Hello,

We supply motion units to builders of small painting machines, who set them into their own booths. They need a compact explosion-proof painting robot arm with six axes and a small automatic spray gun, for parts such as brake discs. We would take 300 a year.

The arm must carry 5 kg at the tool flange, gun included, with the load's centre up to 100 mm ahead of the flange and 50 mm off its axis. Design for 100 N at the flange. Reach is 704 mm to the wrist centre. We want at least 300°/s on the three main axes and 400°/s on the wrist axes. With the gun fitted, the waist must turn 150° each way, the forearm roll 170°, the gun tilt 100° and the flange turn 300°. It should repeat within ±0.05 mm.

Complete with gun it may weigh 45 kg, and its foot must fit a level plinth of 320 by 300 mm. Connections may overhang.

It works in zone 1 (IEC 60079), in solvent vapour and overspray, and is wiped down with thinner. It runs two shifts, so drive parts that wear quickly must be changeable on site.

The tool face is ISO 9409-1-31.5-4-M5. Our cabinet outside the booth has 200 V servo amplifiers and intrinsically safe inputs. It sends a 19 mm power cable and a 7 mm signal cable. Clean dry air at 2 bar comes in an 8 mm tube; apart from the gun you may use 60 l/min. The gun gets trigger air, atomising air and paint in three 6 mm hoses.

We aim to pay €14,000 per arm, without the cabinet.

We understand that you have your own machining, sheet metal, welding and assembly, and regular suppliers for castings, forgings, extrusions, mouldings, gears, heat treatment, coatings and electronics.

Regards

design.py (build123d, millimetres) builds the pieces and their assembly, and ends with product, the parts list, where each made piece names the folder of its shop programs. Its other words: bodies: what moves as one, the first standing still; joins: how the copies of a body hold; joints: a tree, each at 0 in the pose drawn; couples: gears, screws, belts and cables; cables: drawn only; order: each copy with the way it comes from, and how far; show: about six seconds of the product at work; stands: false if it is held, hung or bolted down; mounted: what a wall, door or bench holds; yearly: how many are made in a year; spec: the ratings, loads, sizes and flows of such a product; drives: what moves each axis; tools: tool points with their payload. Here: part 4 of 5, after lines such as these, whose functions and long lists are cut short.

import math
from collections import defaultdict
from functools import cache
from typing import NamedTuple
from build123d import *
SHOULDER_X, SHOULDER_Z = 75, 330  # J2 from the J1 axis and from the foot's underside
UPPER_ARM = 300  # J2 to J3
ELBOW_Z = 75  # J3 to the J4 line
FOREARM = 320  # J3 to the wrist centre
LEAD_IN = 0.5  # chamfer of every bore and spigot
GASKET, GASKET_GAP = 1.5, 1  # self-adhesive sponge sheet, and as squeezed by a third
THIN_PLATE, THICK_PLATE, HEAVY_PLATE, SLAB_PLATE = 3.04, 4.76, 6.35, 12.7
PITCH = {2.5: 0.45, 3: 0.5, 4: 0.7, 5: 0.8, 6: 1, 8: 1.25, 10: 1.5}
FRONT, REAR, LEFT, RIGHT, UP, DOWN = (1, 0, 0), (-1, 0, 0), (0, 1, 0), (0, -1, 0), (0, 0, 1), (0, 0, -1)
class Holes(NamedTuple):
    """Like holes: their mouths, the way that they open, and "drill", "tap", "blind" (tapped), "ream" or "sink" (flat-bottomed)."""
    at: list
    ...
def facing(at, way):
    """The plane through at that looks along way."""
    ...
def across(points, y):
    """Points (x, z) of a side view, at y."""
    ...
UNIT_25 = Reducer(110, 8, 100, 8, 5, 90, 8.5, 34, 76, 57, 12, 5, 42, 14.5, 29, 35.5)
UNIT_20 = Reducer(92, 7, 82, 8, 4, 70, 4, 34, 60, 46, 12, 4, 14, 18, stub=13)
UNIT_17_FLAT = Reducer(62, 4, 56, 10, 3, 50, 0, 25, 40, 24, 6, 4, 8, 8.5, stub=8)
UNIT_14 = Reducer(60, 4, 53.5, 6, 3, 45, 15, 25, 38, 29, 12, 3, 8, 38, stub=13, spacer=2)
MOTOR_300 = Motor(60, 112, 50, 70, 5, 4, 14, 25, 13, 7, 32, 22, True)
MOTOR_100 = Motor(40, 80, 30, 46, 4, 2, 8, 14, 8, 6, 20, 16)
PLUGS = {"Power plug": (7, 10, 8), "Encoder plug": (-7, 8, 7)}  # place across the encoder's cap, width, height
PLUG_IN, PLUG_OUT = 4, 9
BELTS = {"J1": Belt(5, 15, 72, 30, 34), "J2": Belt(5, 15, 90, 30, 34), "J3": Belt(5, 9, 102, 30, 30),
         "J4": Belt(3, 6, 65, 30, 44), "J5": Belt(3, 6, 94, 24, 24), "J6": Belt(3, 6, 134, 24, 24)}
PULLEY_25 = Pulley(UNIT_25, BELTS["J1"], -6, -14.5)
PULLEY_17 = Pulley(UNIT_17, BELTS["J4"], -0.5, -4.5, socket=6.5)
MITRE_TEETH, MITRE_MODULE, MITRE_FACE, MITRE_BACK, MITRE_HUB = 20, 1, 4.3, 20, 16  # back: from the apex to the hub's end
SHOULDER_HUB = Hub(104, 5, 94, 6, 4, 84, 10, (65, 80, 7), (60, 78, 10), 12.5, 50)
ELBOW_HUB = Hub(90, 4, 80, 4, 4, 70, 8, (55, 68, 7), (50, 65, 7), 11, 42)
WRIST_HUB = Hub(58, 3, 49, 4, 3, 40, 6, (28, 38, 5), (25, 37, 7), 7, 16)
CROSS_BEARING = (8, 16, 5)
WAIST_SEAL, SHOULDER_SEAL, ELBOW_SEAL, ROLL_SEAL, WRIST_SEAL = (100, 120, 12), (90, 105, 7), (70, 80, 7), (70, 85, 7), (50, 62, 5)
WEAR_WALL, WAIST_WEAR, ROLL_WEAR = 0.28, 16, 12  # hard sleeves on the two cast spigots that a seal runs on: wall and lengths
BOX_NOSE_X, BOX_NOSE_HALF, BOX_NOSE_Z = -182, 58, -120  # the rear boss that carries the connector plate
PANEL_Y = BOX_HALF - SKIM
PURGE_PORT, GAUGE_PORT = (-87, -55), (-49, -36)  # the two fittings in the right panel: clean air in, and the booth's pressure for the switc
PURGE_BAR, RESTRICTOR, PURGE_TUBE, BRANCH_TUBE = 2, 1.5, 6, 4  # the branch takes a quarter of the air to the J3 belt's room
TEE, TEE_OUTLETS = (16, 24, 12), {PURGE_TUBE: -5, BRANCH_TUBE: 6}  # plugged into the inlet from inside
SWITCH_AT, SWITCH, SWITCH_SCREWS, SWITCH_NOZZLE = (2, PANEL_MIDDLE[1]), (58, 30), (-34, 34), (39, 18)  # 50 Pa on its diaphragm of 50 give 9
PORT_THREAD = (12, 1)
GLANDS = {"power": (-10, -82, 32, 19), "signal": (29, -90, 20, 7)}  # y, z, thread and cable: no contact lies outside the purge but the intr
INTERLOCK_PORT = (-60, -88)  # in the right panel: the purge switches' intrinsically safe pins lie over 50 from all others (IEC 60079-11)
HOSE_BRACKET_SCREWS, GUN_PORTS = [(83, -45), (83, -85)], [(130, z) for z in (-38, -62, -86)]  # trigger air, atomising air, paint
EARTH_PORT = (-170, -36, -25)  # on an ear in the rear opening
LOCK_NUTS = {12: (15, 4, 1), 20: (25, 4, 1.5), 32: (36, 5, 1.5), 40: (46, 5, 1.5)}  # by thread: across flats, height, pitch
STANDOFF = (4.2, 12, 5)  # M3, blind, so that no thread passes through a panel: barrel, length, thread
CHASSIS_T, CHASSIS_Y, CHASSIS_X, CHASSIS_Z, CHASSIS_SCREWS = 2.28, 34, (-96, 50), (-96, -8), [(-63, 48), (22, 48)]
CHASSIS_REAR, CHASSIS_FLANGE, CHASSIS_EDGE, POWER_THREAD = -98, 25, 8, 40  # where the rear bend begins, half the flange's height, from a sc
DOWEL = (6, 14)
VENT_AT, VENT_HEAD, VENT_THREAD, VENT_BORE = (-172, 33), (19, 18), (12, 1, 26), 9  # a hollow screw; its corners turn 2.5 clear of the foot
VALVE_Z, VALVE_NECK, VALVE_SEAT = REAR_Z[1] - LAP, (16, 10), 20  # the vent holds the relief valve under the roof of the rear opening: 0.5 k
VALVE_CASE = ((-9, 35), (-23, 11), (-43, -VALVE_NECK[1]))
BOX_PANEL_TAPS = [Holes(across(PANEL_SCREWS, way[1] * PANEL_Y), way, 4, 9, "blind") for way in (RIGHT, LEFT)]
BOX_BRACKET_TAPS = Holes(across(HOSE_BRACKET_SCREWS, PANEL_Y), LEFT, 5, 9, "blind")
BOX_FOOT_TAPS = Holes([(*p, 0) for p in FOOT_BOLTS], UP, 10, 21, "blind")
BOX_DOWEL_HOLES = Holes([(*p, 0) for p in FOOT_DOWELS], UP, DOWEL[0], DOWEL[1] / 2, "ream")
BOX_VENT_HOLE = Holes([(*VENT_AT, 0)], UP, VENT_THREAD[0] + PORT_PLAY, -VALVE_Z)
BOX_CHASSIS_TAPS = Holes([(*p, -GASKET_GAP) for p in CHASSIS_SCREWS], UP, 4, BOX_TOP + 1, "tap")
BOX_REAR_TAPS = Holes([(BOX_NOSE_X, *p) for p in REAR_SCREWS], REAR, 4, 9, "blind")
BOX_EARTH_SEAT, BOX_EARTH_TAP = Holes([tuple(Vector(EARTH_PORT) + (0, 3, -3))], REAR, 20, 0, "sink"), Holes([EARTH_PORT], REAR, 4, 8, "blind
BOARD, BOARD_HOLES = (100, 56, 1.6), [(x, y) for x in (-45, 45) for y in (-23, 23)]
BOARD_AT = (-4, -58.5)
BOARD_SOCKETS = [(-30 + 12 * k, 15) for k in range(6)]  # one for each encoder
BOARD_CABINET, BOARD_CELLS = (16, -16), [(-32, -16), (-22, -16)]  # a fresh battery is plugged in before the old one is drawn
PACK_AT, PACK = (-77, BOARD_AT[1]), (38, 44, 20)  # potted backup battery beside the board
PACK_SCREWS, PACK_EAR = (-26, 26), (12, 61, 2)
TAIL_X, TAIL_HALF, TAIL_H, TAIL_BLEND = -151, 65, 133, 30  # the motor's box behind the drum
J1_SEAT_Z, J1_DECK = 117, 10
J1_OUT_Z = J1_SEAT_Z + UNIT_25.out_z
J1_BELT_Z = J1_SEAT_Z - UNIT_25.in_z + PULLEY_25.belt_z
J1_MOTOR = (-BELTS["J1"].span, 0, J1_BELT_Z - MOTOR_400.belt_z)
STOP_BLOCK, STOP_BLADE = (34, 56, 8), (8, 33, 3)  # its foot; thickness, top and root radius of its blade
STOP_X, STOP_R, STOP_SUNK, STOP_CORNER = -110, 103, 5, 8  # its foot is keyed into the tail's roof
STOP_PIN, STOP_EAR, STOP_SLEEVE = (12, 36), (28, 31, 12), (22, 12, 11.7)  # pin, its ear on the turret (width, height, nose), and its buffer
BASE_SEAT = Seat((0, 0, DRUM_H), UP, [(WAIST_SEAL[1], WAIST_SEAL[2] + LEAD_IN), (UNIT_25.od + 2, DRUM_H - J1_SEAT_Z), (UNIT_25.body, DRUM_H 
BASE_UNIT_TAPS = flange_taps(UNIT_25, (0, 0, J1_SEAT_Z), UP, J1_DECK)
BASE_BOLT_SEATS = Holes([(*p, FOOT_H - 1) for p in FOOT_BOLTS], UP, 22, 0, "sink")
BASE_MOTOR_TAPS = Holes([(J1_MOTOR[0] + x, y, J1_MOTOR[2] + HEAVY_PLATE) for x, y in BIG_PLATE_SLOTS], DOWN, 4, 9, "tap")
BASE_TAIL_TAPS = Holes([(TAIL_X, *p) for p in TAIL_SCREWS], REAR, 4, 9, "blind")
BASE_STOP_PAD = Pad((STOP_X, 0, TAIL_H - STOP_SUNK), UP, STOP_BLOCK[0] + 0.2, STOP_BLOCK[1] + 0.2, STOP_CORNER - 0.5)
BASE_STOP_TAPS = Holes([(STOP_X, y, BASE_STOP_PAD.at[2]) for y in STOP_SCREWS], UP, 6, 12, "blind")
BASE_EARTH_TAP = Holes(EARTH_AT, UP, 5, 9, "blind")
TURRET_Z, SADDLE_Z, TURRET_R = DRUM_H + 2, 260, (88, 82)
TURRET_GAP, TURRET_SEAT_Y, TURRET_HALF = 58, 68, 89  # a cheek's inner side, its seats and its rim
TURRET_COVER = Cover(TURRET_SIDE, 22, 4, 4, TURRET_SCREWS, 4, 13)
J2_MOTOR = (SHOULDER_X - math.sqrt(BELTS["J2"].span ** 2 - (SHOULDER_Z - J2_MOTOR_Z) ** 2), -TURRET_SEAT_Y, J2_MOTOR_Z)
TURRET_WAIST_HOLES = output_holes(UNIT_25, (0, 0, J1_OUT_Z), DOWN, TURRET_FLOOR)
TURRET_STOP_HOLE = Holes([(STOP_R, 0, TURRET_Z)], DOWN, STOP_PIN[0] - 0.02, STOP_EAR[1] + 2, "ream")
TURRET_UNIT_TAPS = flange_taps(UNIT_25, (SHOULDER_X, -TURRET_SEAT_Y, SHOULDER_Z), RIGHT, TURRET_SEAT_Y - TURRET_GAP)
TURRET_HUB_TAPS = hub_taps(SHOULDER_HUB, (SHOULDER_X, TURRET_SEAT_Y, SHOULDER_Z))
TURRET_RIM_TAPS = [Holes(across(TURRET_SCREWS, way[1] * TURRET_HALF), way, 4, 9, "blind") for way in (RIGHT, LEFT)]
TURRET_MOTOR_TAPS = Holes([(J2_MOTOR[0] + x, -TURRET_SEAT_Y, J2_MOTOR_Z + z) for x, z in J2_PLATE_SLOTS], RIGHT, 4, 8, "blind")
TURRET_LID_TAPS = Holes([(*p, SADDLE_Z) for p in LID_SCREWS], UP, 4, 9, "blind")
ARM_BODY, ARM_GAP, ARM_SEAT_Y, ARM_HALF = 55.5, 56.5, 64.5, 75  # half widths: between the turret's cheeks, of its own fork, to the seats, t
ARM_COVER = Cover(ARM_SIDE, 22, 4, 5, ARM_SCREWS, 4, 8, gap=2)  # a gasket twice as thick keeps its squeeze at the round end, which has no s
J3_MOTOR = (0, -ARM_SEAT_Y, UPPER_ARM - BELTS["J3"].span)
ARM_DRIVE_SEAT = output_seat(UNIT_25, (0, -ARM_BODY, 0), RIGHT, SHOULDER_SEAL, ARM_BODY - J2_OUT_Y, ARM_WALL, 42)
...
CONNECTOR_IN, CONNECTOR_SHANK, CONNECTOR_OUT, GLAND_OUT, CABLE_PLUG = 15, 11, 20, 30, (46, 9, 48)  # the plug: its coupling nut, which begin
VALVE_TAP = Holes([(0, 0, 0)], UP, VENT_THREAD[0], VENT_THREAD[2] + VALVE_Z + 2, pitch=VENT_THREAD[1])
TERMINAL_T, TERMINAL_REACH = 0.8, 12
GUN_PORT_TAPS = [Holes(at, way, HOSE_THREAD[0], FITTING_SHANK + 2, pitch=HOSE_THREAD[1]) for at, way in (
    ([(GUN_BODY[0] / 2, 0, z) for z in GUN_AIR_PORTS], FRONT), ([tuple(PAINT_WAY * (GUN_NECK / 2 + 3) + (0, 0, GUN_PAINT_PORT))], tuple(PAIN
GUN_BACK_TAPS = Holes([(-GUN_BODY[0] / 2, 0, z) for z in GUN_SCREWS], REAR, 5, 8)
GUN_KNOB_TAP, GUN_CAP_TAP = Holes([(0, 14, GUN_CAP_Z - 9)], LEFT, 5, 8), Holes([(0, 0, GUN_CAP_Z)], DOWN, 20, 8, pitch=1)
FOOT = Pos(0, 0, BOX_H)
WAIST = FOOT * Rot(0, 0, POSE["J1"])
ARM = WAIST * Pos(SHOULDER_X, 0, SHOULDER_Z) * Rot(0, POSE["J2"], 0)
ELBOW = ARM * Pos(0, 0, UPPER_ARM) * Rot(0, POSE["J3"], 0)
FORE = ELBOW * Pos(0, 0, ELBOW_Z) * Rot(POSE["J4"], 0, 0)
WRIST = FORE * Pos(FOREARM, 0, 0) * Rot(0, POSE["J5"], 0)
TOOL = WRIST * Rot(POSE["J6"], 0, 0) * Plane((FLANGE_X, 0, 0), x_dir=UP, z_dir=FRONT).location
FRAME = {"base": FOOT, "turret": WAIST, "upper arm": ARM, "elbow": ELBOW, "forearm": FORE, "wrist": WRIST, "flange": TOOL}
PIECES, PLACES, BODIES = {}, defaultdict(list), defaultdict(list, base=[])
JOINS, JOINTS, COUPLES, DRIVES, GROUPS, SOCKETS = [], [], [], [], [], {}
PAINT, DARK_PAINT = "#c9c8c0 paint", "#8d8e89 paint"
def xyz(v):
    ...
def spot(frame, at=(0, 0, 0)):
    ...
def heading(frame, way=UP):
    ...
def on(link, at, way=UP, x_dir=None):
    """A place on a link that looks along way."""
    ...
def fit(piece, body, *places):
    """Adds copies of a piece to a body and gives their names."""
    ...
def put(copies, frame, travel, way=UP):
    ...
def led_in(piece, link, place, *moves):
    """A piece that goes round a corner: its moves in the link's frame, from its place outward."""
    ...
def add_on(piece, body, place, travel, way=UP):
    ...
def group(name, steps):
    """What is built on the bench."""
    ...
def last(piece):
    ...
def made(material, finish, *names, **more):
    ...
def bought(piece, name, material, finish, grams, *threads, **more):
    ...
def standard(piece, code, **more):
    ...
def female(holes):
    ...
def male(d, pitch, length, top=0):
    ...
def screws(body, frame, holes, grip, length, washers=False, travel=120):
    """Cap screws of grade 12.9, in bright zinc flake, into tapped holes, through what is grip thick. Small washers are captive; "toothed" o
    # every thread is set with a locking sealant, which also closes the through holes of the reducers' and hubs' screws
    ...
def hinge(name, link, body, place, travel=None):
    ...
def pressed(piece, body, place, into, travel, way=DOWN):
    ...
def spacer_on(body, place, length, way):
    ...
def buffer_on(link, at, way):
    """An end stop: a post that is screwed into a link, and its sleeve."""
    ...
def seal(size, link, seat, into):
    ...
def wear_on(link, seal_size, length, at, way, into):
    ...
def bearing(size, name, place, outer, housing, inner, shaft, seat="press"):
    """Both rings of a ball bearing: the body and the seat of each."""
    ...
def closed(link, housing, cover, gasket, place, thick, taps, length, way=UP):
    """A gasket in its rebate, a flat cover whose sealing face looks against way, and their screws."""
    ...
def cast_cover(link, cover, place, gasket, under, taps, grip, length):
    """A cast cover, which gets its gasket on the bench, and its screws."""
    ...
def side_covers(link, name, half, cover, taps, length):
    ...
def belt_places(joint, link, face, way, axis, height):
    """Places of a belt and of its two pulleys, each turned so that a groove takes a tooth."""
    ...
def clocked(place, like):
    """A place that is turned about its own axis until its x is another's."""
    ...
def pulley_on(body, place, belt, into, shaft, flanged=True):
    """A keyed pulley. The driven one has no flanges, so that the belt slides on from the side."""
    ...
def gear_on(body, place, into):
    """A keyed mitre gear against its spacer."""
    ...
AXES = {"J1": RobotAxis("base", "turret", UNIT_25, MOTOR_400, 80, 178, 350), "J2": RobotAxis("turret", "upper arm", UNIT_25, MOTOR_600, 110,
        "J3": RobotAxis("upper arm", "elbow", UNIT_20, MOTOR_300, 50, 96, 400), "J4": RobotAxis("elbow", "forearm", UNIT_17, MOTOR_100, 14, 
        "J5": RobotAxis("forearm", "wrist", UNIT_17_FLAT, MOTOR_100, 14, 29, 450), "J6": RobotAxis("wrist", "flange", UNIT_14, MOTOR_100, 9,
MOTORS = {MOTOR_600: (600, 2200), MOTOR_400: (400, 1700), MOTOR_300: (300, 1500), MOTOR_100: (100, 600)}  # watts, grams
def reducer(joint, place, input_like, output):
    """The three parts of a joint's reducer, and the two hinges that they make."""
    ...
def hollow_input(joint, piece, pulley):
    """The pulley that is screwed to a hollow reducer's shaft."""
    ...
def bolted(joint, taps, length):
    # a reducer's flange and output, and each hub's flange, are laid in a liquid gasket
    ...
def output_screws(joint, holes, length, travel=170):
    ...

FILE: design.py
def motor_drive(joint, link, place, plate, plate_place, belt, pulley, driven, driven_joint):
    """A motor with its plate and pulley, built on the bench, and the belt that ties it to its joint."""
    axis, thick = AXES[joint], SHEETS[plate].thick
    watts, grams = MOTORS[axis.motor]
    name, sold, rotor = f"Motor {watts} W", f"AC servo motor 200 V {watts} W, short build, with 24 V brake and 17-bit absolute encoder", f"{joint} rotor"
    parts = [fit(bought(f"{name} {part}", sold, material, finish, round(grams * share)), body, clocked(place, pulley) if body == rotor else place)[0] for part, material, finish, share, body in (
        ("stator", "steel", "black paint", 0.52, link), ("rotor", "steel", "ground steel", 0.18, rotor), ("brake", "steel", "blackened steel", 0.24, link), ("encoder", "PBT-GF30", "#b3241c plastic", 0.06, link))]
    taps = Holes([(*p, 0) for p in motor_spots(axis.motor)], DOWN, axis.motor.thread, thick)
    steps = [{"put": parts}] + put(fit(plate, link, plate_place), place, 50) + screws(link, place, taps, axis.motor.flange, axis.motor.flange + axis.motor.thread, travel=axis.motor.length + 20)
    b = BELTS[joint]
    steps += pulley_on(rotor, pulley, b, parts[1], axis.motor.shaft)
    wheel = last(f"Pulley {b.pitch}M {b.small}x{b.width}")
    loop = fit(bought(f"{joint} belt", f"timing belt round-tooth {b.pitch} mm, {b.width} wide, endless, {b.teeth * b.pitch} long, {b.teeth} teeth, antistatic", "rubber", "black rubber",
                      round(b.teeth * b.pitch ** 2 * b.width * 0.00073, 1), flexible=True), link, belt)
    hinge(rotor, link, rotor, place)
    COUPLES.append({"follows": rotor, "drive": driven_joint, "between": [wheel, driven], "belt": loop[0]})
    DRIVES.append({"joint": joint, "by": parts[:2], "rated": axis.rated, "peak": axis.peak, "speed": axis.speed, "brake": True, **({"with": "J5"} if joint == "J6" else {})})
    SOCKETS.update({(joint, plug): (link, parts[3], place * socket_plane(axis.motor, plug).location) for plug in PLUGS})
    return group(f"{joint} motor", steps), [{"put": loop, "in_place": "wound"}]  # an endless belt: laid round the motor's pulley, then slid over the open side of the other


def support(joint, hub, name, code, seat, housing, at, taps, length, steps=None):
    """The far side of a joint: bearing and seal in the moving link, then the hub through the cheek."""
    axis = AXES[joint]
    place = on(axis.on, at, LEFT)
    rings = put(bearing(hub.bearing, code, place * Pos(0, 0, -hub.end), axis.moves, housing, axis.on, f"{name}-1"), place, 90) + seal(hub.seal, axis.moves, seat, housing)
    stub = fit(name, axis.on, place)
    return rings + put(group(name.lower(), [{"put": stub}] + steps) if steps else stub, place, 90) + screws(axis.on, FRAME[axis.on], taps, hub.thick, length)


def clip_on(link, clip, *moves):
    piece = bought(f"P-clip {clip.bore}", f"P-clip {clip.bore} mm, band {CLIP_BAND} wide, rubber-lined steel, M4", "steel", "zinc steel", round(2 + clip.bore * 0.4))
    seat = FRAME[link] * clip_plane(clip).location
    return (led_in(piece, link, seat, *moves) if moves else add_on(piece, link, seat, 60)) + screws(link, FRAME[link], clip_holes(clip)[1], CLIP_TAB, 8, travel=150)


# the six links are heat-treated to T6, the hubs and the roll sleeve hard anodised; gaskets are closed-cell FKM sponge
made("aluminium A356", PAINT, "Connection box", "Base", "Turret", "Upper arm", "Elbow", "Forearm", "Elbow cover", *(f"{side} {link} cover" for link in ("turret", "arm", "forearm") for side in ("Right", "Left")))
made("aluminium 6061-T6", PAINT, "Wrist body")
made("aluminium 5052-H32", PAINT, "Base cover", "Turret lid")
made("aluminium 5052-H32", DARK_PAINT, "Right panel", "Left panel", "Connector plate")
made("aluminium 6061-T6", DARK_PAINT, "Hose block")
made("aluminium 6061-T6", "black paint", "Nose ring")
made("aluminium 6061-T6", "aluminium", "Shoulder hub", "Elbow hub", "Wrist hub", "Large input pulley", "Roll input pulley", "Gun plate", "Gun bracket", "Roll sleeve")
made("mild steel S235", "zinc steel", "Large motor plate", "Shoulder motor plate", "Roll motor plate", "Wrist motor plate", "Stop block", "Stop ring", "Stop bar", "Chassis", "Hose bracket")
made("mild steel S235", "zinc steel", "Buffer post", threads=male(*POST_THREAD[:2], POST_THREAD[2] - POST_NECK[1], -POST_NECK[1]))
PIECES["Elbow"]["threads"] = female(ELBOW_BUFFER_TAP)
made("steel C45", "blackened steel", "Tool flange")
made("steel C45", "steel", "Cross shaft")
made("acetal (POM)", "white plastic", "Waist sleeve")
made("foam", "black rubber", *(name for name in SHEETS if name.endswith("gasket")))
made("FR4", "green plastic", "Encoder board")


def nut_on(port, thread, plate):
    """The lock nut behind the plate that a fitting passes through."""
    flats, height, pitch = LOCK_NUTS[thread]
    piece = bought(f"Lock nut M{thread}", f"lock nut M{thread}x{pitch}, {flats} across flats, brass", "brass", "nickel", round((0.87 * flats ** 2 - 0.79 * thread ** 2) * height * 0.0085, 1),
                   female(Holes([(0, 0, height)], UP, thread, height, pitch=pitch)))
    return add_on(piece, "base", port * facing((0, 0, -plate), DOWN).location, 30)


def standoffs_in(plate, places):
    _, length, depth = STANDOFF
    piece = bought("Blind clinch standoff M3", f"self-clinching standoff M3 x {length}, blind, steel", "zinc steel", DARK_PAINT, 1.1, female(Holes([(0, 0, length)], UP, 3, depth)))
    copies = fit(piece, "base", *places)
    JOINS.extend([copy, plate, "press"] for copy in copies)  # clinched before a panel is painted; only the head takes paint
    return put(copies, places[0], 30, DOWN)


def base_steps():
    """J1 in the base, and the base on its box."""
    belt, small, large = belt_places("J1", "base", J1_MOTOR, UP, (0, 0, 0), J1_BELT_Z - J1_MOTOR[2])
    unit, face = on("base", (0, 0, J1_SEAT_Z)), on("base", J1_MOTOR)
    steps = [{"put": fit("Base", "base", FOOT)}]
    steps += put(group("J1 reducer", reducer("J1", unit, large, clocked(unit, WAIST)) + hollow_input("J1", "Large input pulley", PULLEY_25)), unit, 90)
    steps += bolted("J1", BASE_UNIT_TAPS, 16) + seal(WAIST_SEAL, "base", BASE_SEAT, "Base-1")
    motor, loop = motor_drive("J1", "base", face, "Large motor plate", face, belt, small, last("Large input pulley"), "J1 input")
    steps += put(motor, FOOT, 130, DOWN) + screws("base", FOOT, BASE_MOTOR_TAPS, HEAVY_PLATE, 14, True, 150) + loop
    steps += add_on("Stop block", "base", on("base", (STOP_X, 0, BASE_STOP_PAD.at[2])), 60) + screws("base", FOOT, BASE_STOP_TAPS, STOP_BLOCK[2], 18)
    steps += screws("base", FOOT, BASE_EARTH_TAP, 0, 8, "toothed")
    base = group("base", steps)
    steps = [{"put": fit("Connection box", "base", FOOT)}]
    for at in BOX_DOWEL_HOLES.at:
        steps += pressed(standard("Dowel 6x14", "ISO2338 6x14"), "base", on("base", at) * Pos(0, 0, -DOWEL[1] / 2), "Connection box-1", 30, UP)
    bench = [{"put": fit("Chassis", "base", CHASSIS)}] + standoffs_in("Chassis-1", [on("base", (x, CHASSIS_Y, z), LEFT) for x, z in BOARD_SPOTS + PACK_SPOTS])
    bench += connector_in("power", POWER_THREAD, "37 poles, 250 V 13 A", "black paint", CHASSIS_T, male(POWER_THREAD + 2, 1.5, CONNECTOR_OUT - CABLE_PLUG[1], CONNECTOR_OUT))
    steps += put(group("chassis", bench), FOOT, 130) + screws("base", FOOT, BOX_CHASSIS_TAPS, CHASSIS_T, 10)
    steps += add_on("Floor gasket", "base", on("base", (0, 0, -(GASKET + GASKET_GAP) / 2)), 40) + put(base, FOOT, 100)
    return steps + screws("base", FOOT, BOX_FOOT_TAPS, BASE_BOLT_SEATS.at[0][2], 35, True, 170)


def turret_steps():
    sleeve = add_on("Waist sleeve", "turret", on("turret", (0, 0, J1_OUT_Z)), 90)
    steps = [{"put": fit("Turret", "turret", WAIST)}] + wear_on("turret", WAIST_SEAL, WAIST_WEAR, (0, 0, TURRET_Z), DOWN, "Turret-1")
    ear = on("turret", TURRET_STOP_HOLE.at[0], DOWN)
    bought("Stop pin", "hardened dowel pin {} m6 x {}, steel, ISO 8734".format(*STOP_PIN), "bearing steel", "ground steel", 32)
    bought("Stop buffer", "polyurethane buffer sleeve {} x {}, bore {}, 90 Shore A".format(*STOP_SLEEVE), "TPU", "black rubber", 4)
    steps += pressed("Stop pin", "turret", ear * Pos(0, 0, STOP_SLEEVE[1] - STOP_PIN[1]), "Turret-1", 40, UP) + pressed("Stop buffer", "turret", ear, "Stop pin-1", 30, UP)
    return sleeve + put(group("turret", steps), WAIST, 60) + output_screws("J1", TURRET_WAIST_HOLES, 16, 260)


def shoulder_steps():
    belt, small, large = belt_places("J2", "turret", J2_MOTOR, RIGHT, (SHOULDER_X, 0, SHOULDER_Z), UNIT_25.flange + UNIT_25.in_z - PULLEY_25.belt_z)
    unit, face = on("turret", (SHOULDER_X, -TURRET_SEAT_Y - UNIT_25.flange, SHOULDER_Z), LEFT), on("turret", J2_MOTOR, RIGHT)
    bench = [{"put": fit("Upper arm", "upper arm", ARM)}] + seal(SHOULDER_SEAL, "upper arm", ARM_DRIVE_SEAT, "Upper arm-1")
    bench += add_on("Stop bar", "upper arm", on("upper arm", STOP_BAR_AT, FRONT), 30) + screws("upper arm", ARM, ARM_BAR_TAPS, HEAVY_PLATE, 16)
    steps = put(group("upper arm", bench), ARM, 170)
    steps += put(group("J2 reducer", reducer("J2", unit, large, clocked(unit, ARM)) + hollow_input("J2", "Large input pulley", PULLEY_25)), unit, 70, DOWN)
    steps += bolted("J2", TURRET_UNIT_TAPS, 16) + output_screws("J2", ARM_DRIVE_HOLES, 14)
    steps += support("J2", SHOULDER_HUB, "Shoulder hub", "60x78", ARM_SUPPORT_SEAT, "Upper arm-1", (SHOULDER_X, TURRET_SEAT_Y, SHOULDER_Z), TURRET_HUB_TAPS, 12)
    motor, loop = motor_drive("J2", "turret", face, "Shoulder motor plate", face, belt, small, last("Large input pulley"), "J2 input")
    return steps + put(motor, face, 190) + screws("turret", WAIST, TURRET_MOTOR_TAPS, HEAVY_PLATE, 14, True) + loop


def elbow_steps():
    belt, small, large = belt_places("J3", "upper arm", J3_MOTOR, RIGHT, (0, 0, UPPER_ARM), MOTOR_300.belt_z)
    unit = on("upper arm", (0, -ARM_SEAT_Y - UNIT_20.flange, UPPER_ARM), LEFT)
    steps = put(group("elbow", [{"put": fit("Elbow", "elbow", ELBOW)}] + seal(ELBOW_SEAL, "elbow", ELBOW_DRIVE_SEAT, "Elbow-1")), ARM, 170) + buffer_on("elbow", BUFFER_AT, LEFT)
    steps += put(group("J3 reducer", reducer("J3", unit, large, clocked(unit, ELBOW)) + pulley_on("J3 input", large, BELTS["J3"], "Reducer 20 input-1", UNIT_20.in_d, False)), unit, 70, DOWN)
    driven = last("Plain pulley 5M 30x9")
    steps += bolted("J3", ARM_UNIT_TAPS, 14) + output_screws("J3", ELBOW_DRIVE_HOLES, 14)
    steps += support("J3", ELBOW_HUB, "Elbow hub", "50x65", ELBOW_SUPPORT_SEAT, "Elbow-1", (0, ARM_SEAT_Y, UPPER_ARM), ARM_HUB_TAPS, 10)
    face = on("upper arm", J3_MOTOR, RIGHT, DOWN)
    motor, loop = motor_drive("J3", "upper arm", face, "Large motor plate", face, belt, small, driven, "J3 input")
    return steps + put(motor, face, 170) + screws("upper arm", ARM, ARM_MOTOR_TAPS, HEAVY_PLATE, 14, True) + loop

def roll_steps():
    belt, small, large = belt_places("J4", "elbow", J4_MOTOR, FRONT, (0, 0, ELBOW_Z), MOTOR_100.belt_z)
    unit = on("elbow", (J4_SEAT_X, 0, ELBOW_Z), FRONT)
    steps = put(group("J4 reducer", reducer("J4", unit, large, clocked(unit, on("forearm", (0, 0, 0), FRONT))) + hollow_input("J4", "Roll input pulley", PULLEY_17)), unit, 90)
    steps += bolted("J4", ELBOW_UNIT_TAPS, 14) + seal(ROLL_SEAL, "elbow", ELBOW_ROLL_SEAT, "Elbow-1")
    face, plate = on("elbow", J4_MOTOR, FRONT, RIGHT), on("elbow", J4_MOTOR, FRONT)
    motor, loop = motor_drive("J4", "elbow", face, "Roll motor plate", plate, belt, small, "Roll input pulley-1", "J4 input")
    steps += put(motor, face, 140, DOWN) + screws("elbow", ELBOW, ELBOW_MOTOR_TAPS, THICK_PLATE, 12, True) + loop
    steps += add_on("Roll sleeve", "forearm", on("forearm", (J4_OUT_X, 0, 0), FRONT), 90)
    bench = [{"put": fit("Forearm", "forearm", FORE)}] + wear_on("forearm", ROLL_SEAL, ROLL_WEAR, (FORE_X, 0, 0), REAR, "Forearm-1")
    steps += put(group("forearm", bench), FORE, 40, FRONT) + output_screws("J4", FORE_ROLL_HOLES, 14, 300)
    bought("End cap", "sealing end cap VK {} x {}, fkm".format(*END_CAP), "rubber FKM", "black rubber", 14)
    return steps + pressed("End cap", "forearm", on("forearm", (FORE_FORK_X - LEAD_IN, 0, 0), REAR), "Forearm-1", 130)


def wrist_steps():
    belt, small, large = belt_places("J5", "forearm", J5_MOTOR, RIGHT, (FOREARM, 0, 0), MOTOR_100.belt_z)
    unit = on("forearm", (FOREARM, -FORE_SEAT_Y - UNIT_17_FLAT.flange, 0), LEFT)
    steps = put(group("wrist", [{"put": fit("Wrist body", "wrist", WRIST)}] + seal(WRIST_SEAL, "wrist", WRIST_DRIVE_SEAT, "Wrist body-1")), FORE, 100, FRONT)
    steps += put(group("J5 reducer", reducer("J5", unit, large, clocked(unit, WRIST)) + pulley_on("J5 input", large, BELTS["J5"], "Reducer 17 flat input-1", UNIT_17_FLAT.in_d, False)), unit, 60, DOWN)
    driven = last("Plain pulley 3M 24x6")
    steps += bolted("J5", FORE_UNIT_TAPS, 10) + output_screws("J5", WRIST_DRIVE_HOLES, 12, 100)
    face = on("forearm", J5_MOTOR, RIGHT, UP)
    motor, loop = motor_drive("J5", "forearm", face, "Wrist motor plate", on("forearm", Vector(J5_MOTOR) + Vector(RIGHT) * THICK_PLATE, LEFT), belt, small, driven, "J5 input")
    return steps + put(motor, face, 110) + screws("forearm", FORE, FORE_MOTOR_TAPS[0], THICK_PLATE, 10, True) + loop


def flange_steps():
    belt, small, large = belt_places("J6", "forearm", J6_MOTOR, LEFT, (FOREARM, 0, 0), MOTOR_100.belt_z)
    shaft = clocked(on("forearm", (FOREARM, 0, 0), LEFT), large)
    inner, outer = (bearing(CROSS_BEARING, "688", shaft * Pos(0, 0, y), "forearm", "Wrist hub-1", "cross shaft", "Cross shaft-1", "glue") for y in CROSS_BEARINGS_Y)  # both are sealed, 2RS
    spindle = [{"put": fit("Cross shaft", "cross shaft", shaft)}] + put(inner, shaft, 30, DOWN) + put(outer, shaft, 30) + gear_on("cross shaft", shaft, "Cross shaft-1")
    bench = put(group("cross shaft", spindle), shaft, 50, DOWN) + spacer_on("cross shaft", shaft * Pos(0, 0, CROSS_BEARINGS_Y[1] + CROSS_BEARING[2]), PULLEY_SPACER, UP)
    bench += pulley_on("cross shaft", large, BELTS["J6"], "Cross shaft-1", CROSS_BEARING[0], False)
    driven = last("Plain pulley 3M 24x6")
    steps = support("J5", WRIST_HUB, "Wrist hub", "6805", WRIST_SUPPORT_SEAT, "Wrist body-1", (FOREARM, FORE_SEAT_Y, 0), FORE_HUB_TAPS, 8, bench)
    lead = heading(shaft, FRONT).get_signed_angle(heading(WRIST, FRONT), heading(shaft))  # from a tooth of the cross shaft's gear to the mesh
    gear, unit = on("wrist", (0, 0, 0), FRONT, LEFT) * Rot(0, 0, lead + 180 / MITRE_TEETH), on("wrist", (J6_SEAT_X, 0, 0), FRONT)
    steps += put(group("J6 reducer", reducer("J6", unit, gear, clocked(unit, TOOL) * Rot(0, 0, FLANGE_SCREWS[0])) + gear_on("J6 input", gear, "Reducer 14 input-1")), unit, 70)
    bought("Grease plug", "screw plug DIN908 M8x1, steel, hexagon socket 4", "mild steel S235", "zinc steel", 5.1, male(WRIST_GREASE_TAP.d, WRIST_GREASE_TAP.pitch, 8))
    steps += add_on("Grease plug", "wrist", on("wrist", WRIST_GREASE_TAP.at[0]), 30)  # behind it the mitre gears run in 10 ml of semi-fluid gear grease, NLGI 00
    hinge("cross shaft", "wrist", "cross shaft", shaft)  # it runs in the forearm's hub, on the J5 axis; its turn is counted from the wrist
    COUPLES.append({"follows": "cross shaft", "drive": "J6 input", "ratio": -1, "between": ["Mitre gear-1", "Mitre gear-2"]})
    steps += add_on("Nose ring", "wrist", unit * Pos(0, 0, UNIT_14.flange), 40) + screws("wrist", WRIST, WRIST_UNIT_TAPS, UNIT_14.flange + NOSE_LENGTH - NOSE_HOLES[0].depth, 30)
    bench = [{"put": fit("Tool flange", "flange", TOOL)}] + pressed(standard("Dowel 5x10", "ISO2338 5x10"), "flange", TOOL * Pos(TOOL_PCD / 2, 0, -5), "Tool flange-1", 30, UP)
    steps += put(group("tool flange", bench), TOOL, 30) + screws("flange", TOOL, Holes([(x, y, FLANGE_BACK) for x, y, _ in FLANGE_SPOTS], UP, 3, 0), -FLANGE_BACK - FLANGE_HOLES[0].depth, 10)
    face = on("forearm", J6_MOTOR, LEFT, REAR)
    motor, loop = motor_drive("J6", "forearm", face, "Wrist motor plate", face, belt, small, driven, "cross shaft")
    return steps + put(motor, face, 110) + screws("forearm", FORE, FORE_MOTOR_TAPS[1], THICK_PLATE, 10, True) + loop


RIGHT_PANEL = on("base", (0, -PANEL_Y, 0), RIGHT)
LEFT_PANEL = on("base", (0, PANEL_Y + THIN_PLATE, 0), RIGHT)
REAR_PLATE = on("base", (BOX_NOSE_X - THICK_PLATE, 0, 0), FRONT)
HOSE_BRACKET = on("base", (0, PANEL_Y + THICK_PLATE, 0), RIGHT)
CHASSIS = on("base", (0, CHASSIS_Y + CHASSIS_T, 0), RIGHT)
BOARD_PLACE, PACK_PLACE = (on("base", (x, CHASSIS_Y + STANDOFF[1], z), LEFT) for x, z in (BOARD_AT, PACK_AT))
SWITCH_PLACE = RIGHT_PANEL * Pos(*SWITCH_AT, THIN_PLATE - STANDOFF[1]) * Rot(180, 0, 0)
VALVE_PLACE = on("base", (*VENT_AT, VALVE_Z))
MANIFOLD = FORE * Pos(HOSE_BLOCK_AT)
PORTS = {"purge": RIGHT_PANEL * Pos(*PURGE_PORT, THIN_PLATE), "reference": RIGHT_PANEL * Pos(*GAUGE_PORT, THIN_PLATE), "interlock": RIGHT_PANEL * Pos(*INTERLOCK_PORT, THIN_PLATE),
         "earth": on("base", EARTH_PORT, REAR, (0, 1, -1)), "power": on("base", (CHASSIS_REAR - 2 * CHASSIS_T, *GLANDS["power"][:2]), REAR),
         **{f"{name} gland": REAR_PLATE * facing((y, z, 0), DOWN).location for name, (y, z, _, _) in GLANDS.items()},
         **{k: HOSE_BRACKET * facing((*p, 0), DOWN).location for k, p in enumerate(GUN_PORTS)}}
BLOCK_FITTINGS = [MANIFOLD * Pos(*p, HOSE_BLOCK[2]) for p in HOSE_PORTS]
BLOCK_FEEDS = [MANIFOLD * facing(at, LEFT).location for at in HOSE_FEEDS]
GUN_FITTINGS = [TOOL * facing(at, holes.way).location for holes in GUN_PORT_TAPS for at in holes.at]


def panel_fitting(piece, name, port, cap, plate=THIN_PLATE):
    """A fitting in a plate, with its blue release collar or cap and its lock nut."""
    copies = fit(bought(piece, name, "brass", "nickel", 18, male(*PORT_THREAD, PORT_SHANK)), "base", PORTS[port]) + fit(bought(f"{piece} {cap}", name, "acetal (POM)", "#2a7fc0 plastic", 0.5), "base", PORTS[port])
    JOINS.append([*copies[::-1], "snap"])
    return put(copies, PORTS[port], 40) + nut_on(PORTS[port], PORT_THREAD[0], plate)


def connector_in(port, d, poles, finish, plate, coupling=()):
    piece = bought(f"{port.capitalize()} connector", f"keyed circular panel connector M{d}x{LOCK_NUTS[d][2]}, sealed, {poles}", "brass", finish, 0.1 * d * d, male(d, LOCK_NUTS[d][2], CONNECTOR_SHANK), list(coupling))
    return add_on(piece, "base", PORTS[port], 40) + nut_on(PORTS[port], d, plate)


def chassis_steps():
    """What goes into the box through its side and rear openings. The plugs are then in reach, and the left panel carries nothing."""
    steps = led_in("Encoder board", "base", BOARD_PLACE, (0, 22, 0), (-10, 0, 0), (0, 70, 0))
    steps += screws("base", BOARD_PLACE, Holes([(*p, 0) for p in BOARD_HOLES], UP, 3, 0), BOARD[2], 6)
    bought("Battery pack", "backup battery 6 V 1.5 Ah, two primary lithium cells potted with their protection (fuse and 220 ohm), Ex ia, with keyed plug", "PA6", "black plastic", 62)
    steps += add_on("Battery pack", "base", PACK_PLACE, 80) + screws("base", PACK_PLACE, Holes([(0, y, 0) for y in PACK_SCREWS], UP, 3, 0), PACK_EAR[2], 6)
    bought("Relief valve", f"purge relief valve, seat {VALVE_SEAT}, opens at 0.5 kPa, with spark arrestor and intrinsically safe flow switch, 40 Nl/min", "aluminium", "aluminium", 95, female(VALVE_TAP))
    bought("Purge vent", f"hollow screw M12x1 with face seal, bore {VENT_BORE}, stainless", "stainless steel 304", "stainless steel", 40, male(*VENT_THREAD))
    steps += put(fit("Relief valve", "base", VALVE_PLACE), FOOT, 70, REAR) + add_on("Purge vent", "base", on("base", BOX_VENT_HOLE.at[0]), 40)
    bought("Cabinet plug", "keyed circular cable plug with screwed coupling, 37 poles, 250 V 13 A", "aluminium", "black paint", 130,
           female(Holes([(0, 0, CONNECTOR_OUT)], UP, POWER_THREAD + 2, CONNECTOR_OUT - CABLE_PLUG[1], pitch=1.5)))
    return steps + add_on("Cabinet plug", "base", PORTS["power"], 100)


def box_steps():
    """The three plates of the connection box, two of them fitted out on the bench, and the earth wire's screw."""
    steps = [{"put": fit("Right panel", "base", RIGHT_PANEL)}] + standoffs_in("Right panel-1", [RIGHT_PANEL * facing((*p, THIN_PLATE), DOWN).location for p in SWITCH_SPOTS])
    steps += panel_fitting("Purge inlet", f"push-in bulkhead fitting M12x1 with face seal and {RESTRICTOR} mm restrictor, 8 to 6 mm tube, 10 bar", "purge", "collar")
    steps += pressed(bought("Purge tee", "push-in stem branch, 6 mm stem to 6 and 4 mm tube, 10 bar", "PBT-GF30", "black plastic", 7), "base", PORTS["purge"], "Purge inlet-1", 30)
    steps += connector_in("interlock", PORT_THREAD[0], "4 poles, 30 V 1 A, intrinsically safe", "#2a7fc0 plastic", THIN_PLATE)
    steps += panel_fitting("Reference port", "push-in bulkhead fitting M12x1 with face seal and filter cap, 4 mm tube", "reference", "cap")
    bought("Pressure switch", f"differential pressure switch, case {SWITCH[0]}, diaphragm 50, opens under 50 Pa, bears 10 kPa, intrinsically safe", "PBT-GF30", "grey plastic", 60)
    right = group("right panel", steps + add_on("Pressure switch", "base", SWITCH_PLACE, 40) + screws("base", SWITCH_PLACE, Holes([(x, 0, 0) for x in SWITCH_SCREWS], UP, 3, 0), SWITCH_EAR[1], 6))
    steps = [{"put": fit("Connector plate", "base", REAR_PLATE)}]
    for name, (_, _, thread, cable_d) in GLANDS.items():
        piece = bought(f"{name.capitalize()} gland", f"cable gland M{thread}x1.5 with face seal, for {cable_d} mm cable, Ex eb IIC, IP66, brass", "brass", "nickel", round(0.17 * thread ** 2), male(thread, 1.5, CONNECTOR_SHANK))
        steps += add_on(piece, "base", PORTS[f"{name} gland"], 40) + nut_on(PORTS[f"{name} gland"], thread, THICK_PLATE)
    rear = group("connector plate", steps)
    steps = add_on(bought("Earth terminal", "crimp ring terminal M4, 1.5-2.5 mm2", "copper, tinned", "tin", 0.8), "base", PORTS["earth"], 30) + screws("base", FOOT, BOX_EARTH_TAP, TERMINAL_T, 8, "toothed")
    steps += closed("base", "Connection box-1", right, "Panel gasket", RIGHT_PANEL, THIN_PLATE, BOX_PANEL_TAPS[0], 10)
    steps += closed("base", "Connection box-1", "Left panel", "Panel gasket", LEFT_PANEL, THIN_PLATE, BOX_PANEL_TAPS[1], 10, DOWN)
    return steps + closed("base", "Connection box-1", rear, "Connector gasket", REAR_PLATE, THICK_PLATE, BOX_REAR_TAPS, 12, DOWN)


def hose_fittings(body, places):
    bought("Hose fitting", "push-in pneumatic fitting M10x1, 6 mm tube, straight, 10 bar, brass", "brass", "#b9824f brass", 14, male(*HOSE_THREAD, FITTING_SHANK))
    return [step for place in places for step in add_on("Hose fitting", body, place, 30)]


def hose_steps():
    """Where the gun's lines begin, on the box, and the block on the forearm that passes its air. No line enters a purged room."""
    bench = [{"put": fit("Hose bracket", "base", HOSE_BRACKET)}]
    bench += [step for k in range(2) for step in panel_fitting("Gun line inlet", "push-in bulkhead fitting M12x1, 6 mm tube, 10 bar", k, "collar", THICK_PLATE)]
    bought("Paint inlet", "bulkhead compression fitting M12x1 for 6 mm braided hose, stainless, 40 bar", "stainless steel 316", "stainless steel", 26, male(*PORT_THREAD, PORT_SHANK))
    bench += add_on("Paint inlet", "base", PORTS[2], 40) + nut_on(PORTS[2], PORT_THREAD[0], THICK_PLATE)
    steps = put(group("hose bracket", bench), FOOT, 60, LEFT) + screws("base", FOOT, BOX_BRACKET_TAPS, THICK_PLATE, 12)
    bench = [{"put": fit("Hose block", "forearm", MANIFOLD)}] + hose_fittings("forearm", BLOCK_FITTINGS + BLOCK_FEEDS)
    return steps + put(group("hose block", bench), MANIFOLD, 60) + screws("forearm", FORE, FORE_HOSE_TAPS, HOSE_BLOCK[2] - HOSE_TOP_HOLES[0].depth, 20)


def harness_steps():
    """With all motors mounted, the harness is threaded up from the box, clipped in every link and plugged in."""
    steps = clip_on("base", BOX_CLIP, (0, -10, 0), (-15, 0, 40), (0, -130, 0)) + clip_on("turret", TURRET_CLIP)
    steps += clip_on("upper arm", ARM_CLIP) + clip_on("upper arm", BRANCH_CLIP) + clip_on("elbow", ELBOW_CLIP)
    for clip in FORE_CLIPS:  # between the two motors, from the right
        steps += clip_on("forearm", clip, (0, -15, 0), (0, 0, -0.8 * clip.run[0][2]), (0, -90, 0))
    openings = {"J1": RIGHT, "J2": LEFT, "J3": LEFT, "J4": REAR, "J5": LEFT, "J6": RIGHT}
    for (joint, plug), (link, cap, place) in SOCKETS.items():
        bought(plug, f"keyed motor {plug.lower()}, " + ("6 poles, 250 V 14 A" if plug == "Power plug" else "7 poles, 30 V 1 A"), "PA6", "black plastic", 3)
        steps.append({"put": fit(plug, link, place), "path": [xyz(heading(place) * (PLUG_IN + 2)), xyz(heading(FRAME[link], openings[joint]) * (120 if joint == "J1" else 60))]})
        JOINS.append([last(plug), cap, "press"])  # the plug latches
    return steps


def cover_steps():
    hood_place = ELBOW * SEAM.location * Pos(0, 0, GASKET_GAP)
    steps = closed("base", "Base-1", "Base cover", "Base gasket", on("base", (TAIL_X - HEAVY_PLATE, 0, 0), FRONT), HEAVY_PLATE, BASE_TAIL_TAPS, 14, DOWN)
    steps += cast_cover("elbow", "Elbow cover", hood_place, "Elbow gasket", hood_place * Pos(0, 0, -GASKET), ELBOW_SEAM_TAPS, GASKET_GAP + HOOD_LUG, 14)
    steps += side_covers("turret", "turret", TURRET_HALF, TURRET_COVER, TURRET_RIM_TAPS, 20) + side_covers("upper arm", "arm", ARM_HALF, ARM_COVER, ARM_RIM_TAPS, 16)
    return steps + side_covers("forearm", "forearm", FORE_HALF, FORE_COVER, FORE_RIM_TAPS, 12)


def lid_steps():
    """The turret's lid, and the J2 stop ring above it."""
    steps = closed("turret", "Turret-1", "Turret lid", "Lid gasket", on("turret", (0, 0, SADDLE_Z)), THICK_PLATE, TURRET_LID_TAPS, 12)
    steps += put(fit("Stop ring", "turret", on("turret", (0, SLAB_PLATE - TURRET_GAP, 0), RIGHT)), WAIST, 140)
    return steps + screws("turret", WAIST, Holes(across(RING_SCREWS, -TURRET_GAP), RIGHT, 8, SLAB_PLATE), TURRET_SEAT_Y - TURRET_GAP, 22)


def gun_steps():
    bench = [{"put": fit("Gun plate", "flange", TOOL)}] + add_on("Gun bracket", "flange", TOOL, 30)
    bench += screws("flange", TOOL, BRACKET_TAPS, GUN_PLATE_Z[1] - GUN_PLATE_Z[0] - GUN_PLATE_TOP_HOLES[0].depth, 20)
    steps = put(group("gun holder", bench), TOOL, 30) + screws("flange", TOOL, FLANGE_HOLES[2], GUN_PLATE_Z[1] - GUN_PLATE_LOW_HOLES[0].depth, 12)
    sold = "automatic air spray gun, 1 mm nozzle, 3 bar"
    gun = fit(bought("Spray gun body", sold, "stainless steel 304", "#2e2d2b paint", 640, *map(female, [*GUN_PORT_TAPS, GUN_BACK_TAPS, GUN_KNOB_TAP]),
                     male(GUN_CAP_TAP.d, GUN_CAP_TAP.pitch, GUN_CAP_TAP.depth, GUN_CAP_Z + GUN_CAP_TAP.depth)), "flange", TOOL)
    gun += fit(bought("Spray gun air cap", sold, "stainless steel 304", "stainless steel", 60, female(GUN_CAP_TAP)), "flange", TOOL)
    gun += fit(bought("Spray gun fan knob", sold, "stainless steel 304", "stainless steel", 7, male(GUN_KNOB_TAP.d, PITCH[5], 7)), "flange", on("flange", GUN_KNOB_TAP.at[0], LEFT))
    bought("Paint fitting", "compression fitting M10x1 for 6 mm braided hose, brass, 40 bar", "brass", "#b9824f brass", 16, male(*HOSE_THREAD, FITTING_SHANK))
    steps += put(group("gun", [{"put": gun}] + hose_fittings("flange", GUN_FITTINGS[:2]) + add_on("Paint fitting", "flange", GUN_FITTINGS[2], 30)), TOOL, 100, FRONT)
    return steps + screws("flange", TOOL, GUN_BACK_TAPS, GUN_BRACKET_X[1] - GUN_BRACKET_X[0] - BRACKET_HOLES[0].depth, 12, travel=30)


STEPS = base_steps() + turret_steps() + lid_steps() + shoulder_steps() + elbow_steps() + roll_steps() + wrist_steps() + flange_steps()
STEPS += harness_steps() + chassis_steps() + cover_steps() + box_steps() + hose_steps() + gun_steps()


# ================================================================ harness and hoses
BEND = 3.05  # least radius of a bend, in diameters
LARGE_CABLE, SMALL_CABLE, ENCODER_CABLE, SWITCH_LEAD = 6.5, 5, 4, 1.6


class Line(NamedTuple):
    """A cable or tube of the bundle, from the box to its end."""
    lane: tuple  # its place (y, z) in the first clip
    out: float  # the straight out of its socket in the box
    feed: list  # its corners from there
    joins: float  # the x at which it joins the bundle
    legs: int  # how many of the bundle's legs it follows
    leaves: float  # how far along the last straight it turns out
    drop: list  # its corners from there
    straight: float = 0  # into its plug


# each motor's power and encoder cable, the purge tube and its branch
MOTOR_LINES = {"J2": (Line((6.2, -4.2), 16, [], -22, 1, 85, [(17, 100, 300)], 22), Line((1, -8.5), 14, [(-32, 63, -114)], -26, 1, 70, [(28, 97, 289)], 15)),
               "J3": (Line((-7.2, 2), 9, [], -13, 2, 69, [(38, 78, 195)], 24), Line((-5.5, 6.7), 14, [(-19, 65, -95)], -20, 2, 59, [(22, 76, 188)], 24)),
               "J4": (Line((0.3, 7.2), 20, [], -4, 3, 67, [(-36, -33, 68)], 20), Line((5.8, 1.4), 12, [(3, 67, -106)], 15, 3, 44, [(-49, -33, 67)], 18)),
               "J5": (Line((2, -0.5), 13, [], -20, 5, 75, [], 18), Line((1.2, -4.7), 22, [(-6, 39, -130)], 6, 5, 78, [(206, 36, 33)], 12)),
               "J6": (Line((-1.7, 2.9), 15, [], -19, 4, 104, [(119, 22, 9)], 18), Line((2.8, 3.7), 16, [(13, 57, -120)], 8, 4, 107, [(113, 23, 2)], 20))}
J1_LINES = (Line((-6, -6), 33, [], 0, 0, 0, [], 24), Line((0, 0), 13, [(-40, 66, -101), (-40, 29, -101), (-33, 25, -43)], 0, 0, 0, [], 37))
TUBE_LINES = {PURGE_TUBE: Line((-2.9, -2.3), 35, [(-130, -64, -110), (-56, -53, -113)], -23, 5, 81, [(231, 9, 30)]),
              BRANCH_TUBE: Line((6.2, 5.9), 46, [(-140, -50, -114), (-77, -28, -118), (-65, 29, -116)], -15, 2, 45,
                                [(-30, -16, 66), *((BRANCH_HOLE[0], y, BRANCH_HOLE[1]) for y in (-30, -81)), *BRANCH_RUN])}
PIN_SPREAD, EARTH_PIN = 1.6, (-7, 13)  # the power connector's pins lie as the lanes do, but further apart
# The loops over the wrist are 590, 600 and, from the forearm's clip, 710 long; a whole turn of J6 at J5 = 112 degrees takes up 535, 520 and 620 of them
HOSE_CURVES = [[(200, 2, 119), (263, 19, 122), (335, 48, 114), (405, 67, 96), (458, 59, 61), (477, 36, 18), (470, 10, -27), (440, -19, -67), (393, -38, -100)],
               [(240, 3, 124), (319, 37, 126), (400, 58, 110), (466, 58, 65), (488, 37, 7), (479, 13, -47), (443, -16, -97), (393, -36, -127)],
               [(241, 83, 96), (294, 80, 121), (357, 89, 111), (405, 98, 79), (432, 85, 34), (426, 38, -32), (383, -33, -82), (343, -80, -125), (325, -69, -154)]]


def corner(link, at, radius=0):
    return link, spot(FRAME[link], at), radius


def corners(link, points, radius=0):
    return [corner(link, at, radius) for at in points]


def out_of(link, place, height, straight, aside=(0, 0)):
    """The end of a cable at a socket, and its first corner."""
    return [(link, spot(place, (*aside, z)), 0) for z in (height, height + straight)]


# The bundle's legs, each with its middle among the lanes. A leg holds the slack loop of one axis, and ends beyond the clip of the link that this axis moves
LEGS = [(corners("base", [*BOX_RUN, (68, -62, -100), (0, 0, -100), (0, 0, 60)], 28) + corners("turret", [(0, 0, 166), (34, 8, 205), *TURRET_RUN], 28), (0, 0)),
        (corners("upper arm", [(0, 5, 0), (-42, 12, 68), (-40, 47, 105), *ARM_RUN], 26), (-1.3, 0.9)),
        (corners("upper arm", [(-36, 79, 246), (0, 79, UPPER_ARM)], 22) + corners("elbow", [(0, -21, 0), (-53, -16, -15), *ELBOW_RUN, (3, -28, 106)], 22), (0.5, 1.5)),
        (corners("elbow", [(-62, -30, 66), (-57, 29, 69), (-15, 0, ELBOW_Z)], 20) + corners("forearm", [(88, 0, 0), (102, 0, 0), (128, -17, -31), (224, -17, -31), *FORE_RUN], 20), (0.1, -0.1)),
        (corners("forearm", FORE_TOP_RUN, 18), (-0.3, -2.7))]
# the gun's hoses, with a slack loop at J1, at J2, and for J3 and J4 together
HOSE_TRUNK = [corner("base", (GUN_PORTS[1][0], 160, GUN_PORTS[1][1])), corner("base", (GUN_PORTS[1][0], 340, GUN_PORTS[1][1]), 80), corner("base", (170, 340, 120), 80),
              corner("turret", (SHOULDER_X, HOSE_RUNS["turret"][0][1], 165), 60), corner("turret", HOSE_RUNS["turret"][1], 50), corner("upper arm", (0, 180, 30), 45),
              *corners("upper arm", HOSE_RUNS["arm"], 45), corner("elbow", (45, 230, 70), 45), corner("elbow", (170, 215, 60), 40), corner("forearm", (70, 115, -30), 28),
              *corners("forearm", HOSE_RUNS["forearm"], 30)]


def beside(trunk, aside):
    """The corners of a line that keeps aside from a trunk, without twisting."""
    ways, line = [(b[1] - a[1]).normalized() for a, b in zip(trunk, trunk[1:])], []
    for (link, at, radius), a, b in zip(trunk, ways[:1] + ways, ways + ways[-1:]):
        slip, inward = aside.dot(b) / (1 + a.dot(b)), b - a * a.dot(b)
        line.append((link, at + aside - a * slip, radius and radius - aside.dot(inward) / max(inward.length, 1e-6)))
        aside -= (a + b) * slip
    return line


def lane(line, link, short=0):
    """A line's corners from the box along the bundle to the link that it ends in; it may leave so many corners short of its last leg's end."""
    trunk, way = [at for leg, _ in LEGS for at in leg], []
    for leg, (y, z) in LEGS[:line.legs]:
        way += beside(trunk, Vector(0, line.lane[0] - y, line.lane[1] - z))[len(way):len(way) + len(leg)]
    if way:
        first, *middle, last_corner = way[:len(way) - short]
        out = middle[-1][1] + (last_corner[1] - middle[-1][1]).normalized() * line.leaves
        way = [("base", Vector(line.joins, first[1].Y, first[1].Z), 0), *middle, (link, out, 0)]
    return corners("base", line.feed) + way + corners(link, line.drop)

def cable(d, finish, line):
    """Straights joined by bends: a point and a heading at each end, and at least every 24 degrees of a bend."""
    through = [(*line[0][:2], line[1][1] - line[0][1])]
    for (_, before, _), (link, at, radius), (_, after, _) in zip(line, line[1:], line[2:]):
        a, b = (at - before).normalized(), (after - at).normalized()
        angle, radius = math.radians(a.get_angle(b)), max(radius, BEND * d)
        if angle > 0.1:
            inward, steps = (b - a * a.dot(b)).normalized(), math.ceil(math.degrees(angle) / 24)
            centre = at + (inward - a * math.tan(angle / 2)) * radius
            for turn in (angle * k / steps for k in range(steps + 1)):
                through.append((link, centre + (a * math.sin(turn) - inward * math.cos(turn)) * radius, a * math.cos(turn) + inward * math.sin(turn)))
        else:
            through.append((link, at, a + b))
    through.append((*line[-1][:2], line[-1][1] - line[-2][1]))
    return {"d": d, "finish": finish, "through": [[link, xyz(at), xyz(way.normalized())] for link, at, way in through]}


def to_connector(port, straight, aside):
    return out_of("base", PORTS[port], -CONNECTOR_IN, -straight, aside)[::-1]


def motor_cables(k, joint):
    """From the power connector and from the encoder board to a motor."""
    power, encoder = MOTOR_LINES.get(joint, J1_LINES)
    starts = (to_connector("power", power.out, (PIN_SPREAD * power.lane[0], -PIN_SPREAD * power.lane[1]))[::-1], out_of("base", BOARD_PLACE * Pos(*BOARD_SOCKETS[k], 0), BOARD[2] + 6, encoder.out))
    kinds = (LARGE_CABLE if k < 3 else SMALL_CABLE, "black rubber"), (ENCODER_CABLE, "#3c6e47 rubber")
    return [cable(*kind, start + lane(line, link) + out_of(link, socket, PLUG_OUT, line.straight)[::-1])
            for kind, start, line, (link, _, socket) in zip(kinds, starts, (power, encoder), (SOCKETS[joint, plug] for plug in PLUGS))]


def purge_tubes():
    """The tube ends at the far end of the forearm, and its branch at the top of the J3 belt's room; the air sweeps back to the box. The third tube brings the booth's pressure to the switch."""
    tubes = [cable(d, "blue plastic", out_of("base", PORTS["purge"] * facing((-TEE[0] / 2, TEE_OUTLETS[d], TEE_Z), REAR).location, 0, TUBE_LINES[d].out) + lane(TUBE_LINES[d], link, short))
             for d, link, short in ((PURGE_TUBE, "forearm", 0), (BRANCH_TUBE, "upper arm", 3))]
    nozzle = ("base", spot(SWITCH_PLACE * SWITCH_PORT.location), 0)
    return tubes + [cable(BRANCH_TUBE, "blue plastic", out_of("base", PORTS["reference"], -PORT_IN, PORT_IN - STANDOFF[1] - SWITCH_NOZZLE[1]) + [nozzle])]


def gun_line(k, *end):
    """From the hose bracket along the robot's left side to the forearm."""
    aside = Vector(0, 0, HOSE / math.sqrt(3)).rotate(Axis.Y, 120 * k)
    return out_of("base", PORTS[k], FITTING_H if k == 2 else PORT_OUT + 3, 15) + beside(HOSE_TRUNK, aside)[1:] + list(end)


def free_curve(start, points, end):
    """A hose's way over the wrist, from where it starts to its fitting on the gun."""
    path = [start, *(spot(FORE, p) for p in points), spot(end, (0, 0, FITTING_H))]
    loop = [["forearm", xyz(at), xyz(((at - before).normalized() + (after - at).normalized()).normalized())] for before, at, after in zip(path, path[1:], path[2:])]
    return [*loop, ["flange", xyz(path[-1]), xyz(-heading(end))]]


def air_hoses(k):
    """Antistatic polyamide, to the hose block and from there to the gun."""
    feed, start = out_of("forearm", BLOCK_FEEDS[k], FITTING_H, 36)[::-1], spot(BLOCK_FITTINGS[k], (0, 0, FITTING_H))
    loop = [["forearm", xyz(start), xyz(heading(BLOCK_FITTINGS[k]))], *free_curve(start, HOSE_CURVES[k], GUN_FITTINGS[k])]
    return [cable(HOSE, "white plastic", gun_line(k, *feed)), {"d": HOSE, "finish": "white plastic", "through": loop}]


def paint_hose():
    """PTFE in a stainless braid, in one piece from the bracket to the gun."""
    line = gun_line(2, corner("forearm", (208, 85, 44)))
    hose = cable(HOSE, "stainless steel", line)
    return {**hose, "through": hose["through"] + free_curve(line[-1][1], HOSE_CURVES[2], GUN_FITTINGS[2])}


def cell_lead(side, colour):
    start = out_of("base", PACK_PLACE * facing((PACK[0] / 2, BOARD_CELLS[0][1] + side, PACK[2] - 3), FRONT).location, 0, 8)
    return cable(1.5, colour, start[:1] + out_of("base", BOARD_PLACE * Pos(BOARD_CELLS[0][0] + side, BOARD_CELLS[0][1] + side, 0), BOARD[2] + 6, PACK[2] - 3 - BOARD[2] - 6)[::-1])


def switch_leads(side):
    """One lead of the pressure switch, and one of the flow switch, whose loop lets the right panel come 120 off its seat, as the tubes' loops do."""
    pressure = out_of("base", SWITCH_PLACE, SWITCH[1], 7, (0, 1.5 * side)) + to_connector("interlock", 34, (1.5, -1.5 * side))
    loop = corners("base", [(-152 + side, -44 + side, -36), (-152 + side, -44 + side, -98 - side), (-75, -44 + side, -98 - side)])
    flow = [("base", spot(VALVE_PLACE, (20 + side, VALVE_CASE[1][0], -20)), 0), *loop, *to_connector("interlock", 30 + side, (-1.5, -1.5 * side))]
    return [cable(SWITCH_LEAD, "blue plastic", lead) for lead in (pressure, flow)]


def cabinet_cables():
    """The ends of the cabinet's two cables, from the mouths of their glands to their plugs."""
    power, signal = (("base", spot(PORTS[f"{name} gland"], (0, 0, GLAND_OUT)), 0) for name in GLANDS)
    way = out_of("base", BOARD_PLACE * Pos(*BOARD_CABINET, 0), BOARD[2] + 9, 22) + corners("base", [(-35, 78, -28), (-118, 70, -22), (-125, *GLANDS["signal"][:2])])
    return [cable(GLANDS["power"][3], "black rubber", [("base", spot(PORTS["power"], (0, 0, CABLE_PLUG[2])), 0), power]), cable(GLANDS["signal"][3], "grey rubber", [*way, signal])]


def harness():
    earth = out_of("base", PORTS["earth"] * facing((0, 0, 2.05), FRONT).location, TERMINAL_REACH, 12) + corners("base", [(-140, -38, -60), (-74, -42, -62)]) + to_connector("power", 12, (EARTH_PIN[0], -EARTH_PIN[1]))
    return [*(line for k, joint in enumerate(AXES) for line in motor_cables(k, joint)), cell_lead(1, "red plastic"), cell_lead(-1, "black plastic"), *purge_tubes(),
            cable(2.4, "green plastic", earth), *cabinet_cables(), *switch_leads(-1), *switch_leads(1), *air_hoses(0), *air_hoses(1), paint_hose()]


if __name__ == "__main__":
    assembly = Compound(children=[
        *[place * make_base() for place in PLACES["Base"]],  # Base
        *[place * make_large_input_pulley() for place in PLACES["Large input pulley"]],  # Large input pulley
        *[place * make_large_motor_plate() for place in PLACES["Large motor plate"]],  # Large motor plate
        *[place * make_stop_block() for place in PLACES["Stop block"]],  # Stop block
        *[place * make_connection_box() for place in PLACES["Connection box"]],  # Connection box
        *[place * make_chassis() for place in PLACES["Chassis"]],  # Chassis
        *[place * make_floor_gasket() for place in PLACES["Floor gasket"]],  # Floor gasket
        *[place * make_waist_sleeve() for place in PLACES["Waist sleeve"]],  # Waist sleeve
        *[place * make_turret() for place in PLACES["Turret"]],  # Turret
        *[place * make_stop_ring() for place in PLACES["Stop ring"]],  # Stop ring
        *[place * make_lid_gasket() for place in PLACES["Lid gasket"]],  # Lid gasket
        *[place * make_turret_lid() for place in PLACES["Turret lid"]],  # Turret lid
        *[place * make_upper_arm() for place in PLACES["Upper arm"]],  # Upper arm
        *[place * make_stop_bar() for place in PLACES["Stop bar"]],  # Stop bar
        *[place * make_shoulder_hub() for place in PLACES["Shoulder hub"]],  # Shoulder hub
        *[place * make_shoulder_motor_plate() for place in PLACES["Shoulder motor plate"]],  # Shoulder motor plate
        *[place * make_elbow() for place in PLACES["Elbow"]],  # Elbow
        *[place * make_buffer_post() for place in PLACES["Buffer post"]],  # Buffer post
        *[place * make_elbow_hub() for place in PLACES["Elbow hub"]],  # Elbow hub
        *[place * make_roll_input_pulley() for place in PLACES["Roll input pulley"]],  # Roll input pulley
        *[place * make_roll_motor_plate() for place in PLACES["Roll motor plate"]],  # Roll motor plate
        *[place * make_roll_sleeve() for place in PLACES["Roll sleeve"]],  # Roll sleeve
        *[place * make_forearm() for place in PLACES["Forearm"]],  # Forearm
        *[place * make_wrist_body() for place in PLACES["Wrist body"]],  # Wrist body
        *[place * make_wrist_motor_plate() for place in PLACES["Wrist motor plate"]],  # Wrist motor plate
        *[place * make_cross_shaft() for place in PLACES["Cross shaft"]],  # Cross shaft
        *[place * make_wrist_hub() for place in PLACES["Wrist hub"]],  # Wrist hub
        *[place * make_nose_ring() for place in PLACES["Nose ring"]],  # Nose ring
        *[place * make_tool_flange() for place in PLACES["Tool flange"]],  # Tool flange
        *[place * make_hose_block() for place in PLACES["Hose block"]],  # Hose block
        *[place * make_hose_bracket() for place in PLACES["Hose bracket"]],  # Hose bracket
        *[place * make_base_gasket() for place in PLACES["Base gasket"]],  # Base gasket
        *[place * make_base_cover() for place in PLACES["Base cover"]],  # Base cover
        *[place * make_elbow_gasket() for place in PLACES["Elbow gasket"]],  # Elbow gasket
        *[place * make_elbow_cover() for place in PLACES["Elbow cover"]],  # Elbow cover
        *[place * make_turret_gasket() for place in PLACES["Turret gasket"]],  # Turret gasket
        *[place * make_right_turret_cover() for place in PLACES["Right turret cover"]],  # Right turret cover
        *[place * make_left_turret_cover() for place in PLACES["Left turret cover"]],  # Left turret cover
        *[place * make_arm_gasket() for place in PLACES["Arm gasket"]],  # Arm gasket
        *[place * make_right_arm_cover() for place in PLACES["Right arm cover"]],  # Right arm cover
        *[place * make_left_arm_cover() for place in PLACES["Left arm cover"]],  # Left arm cover
        *[place * make_forearm_gasket() for place in PLACES["Forearm gasket"]],  # Forearm gasket
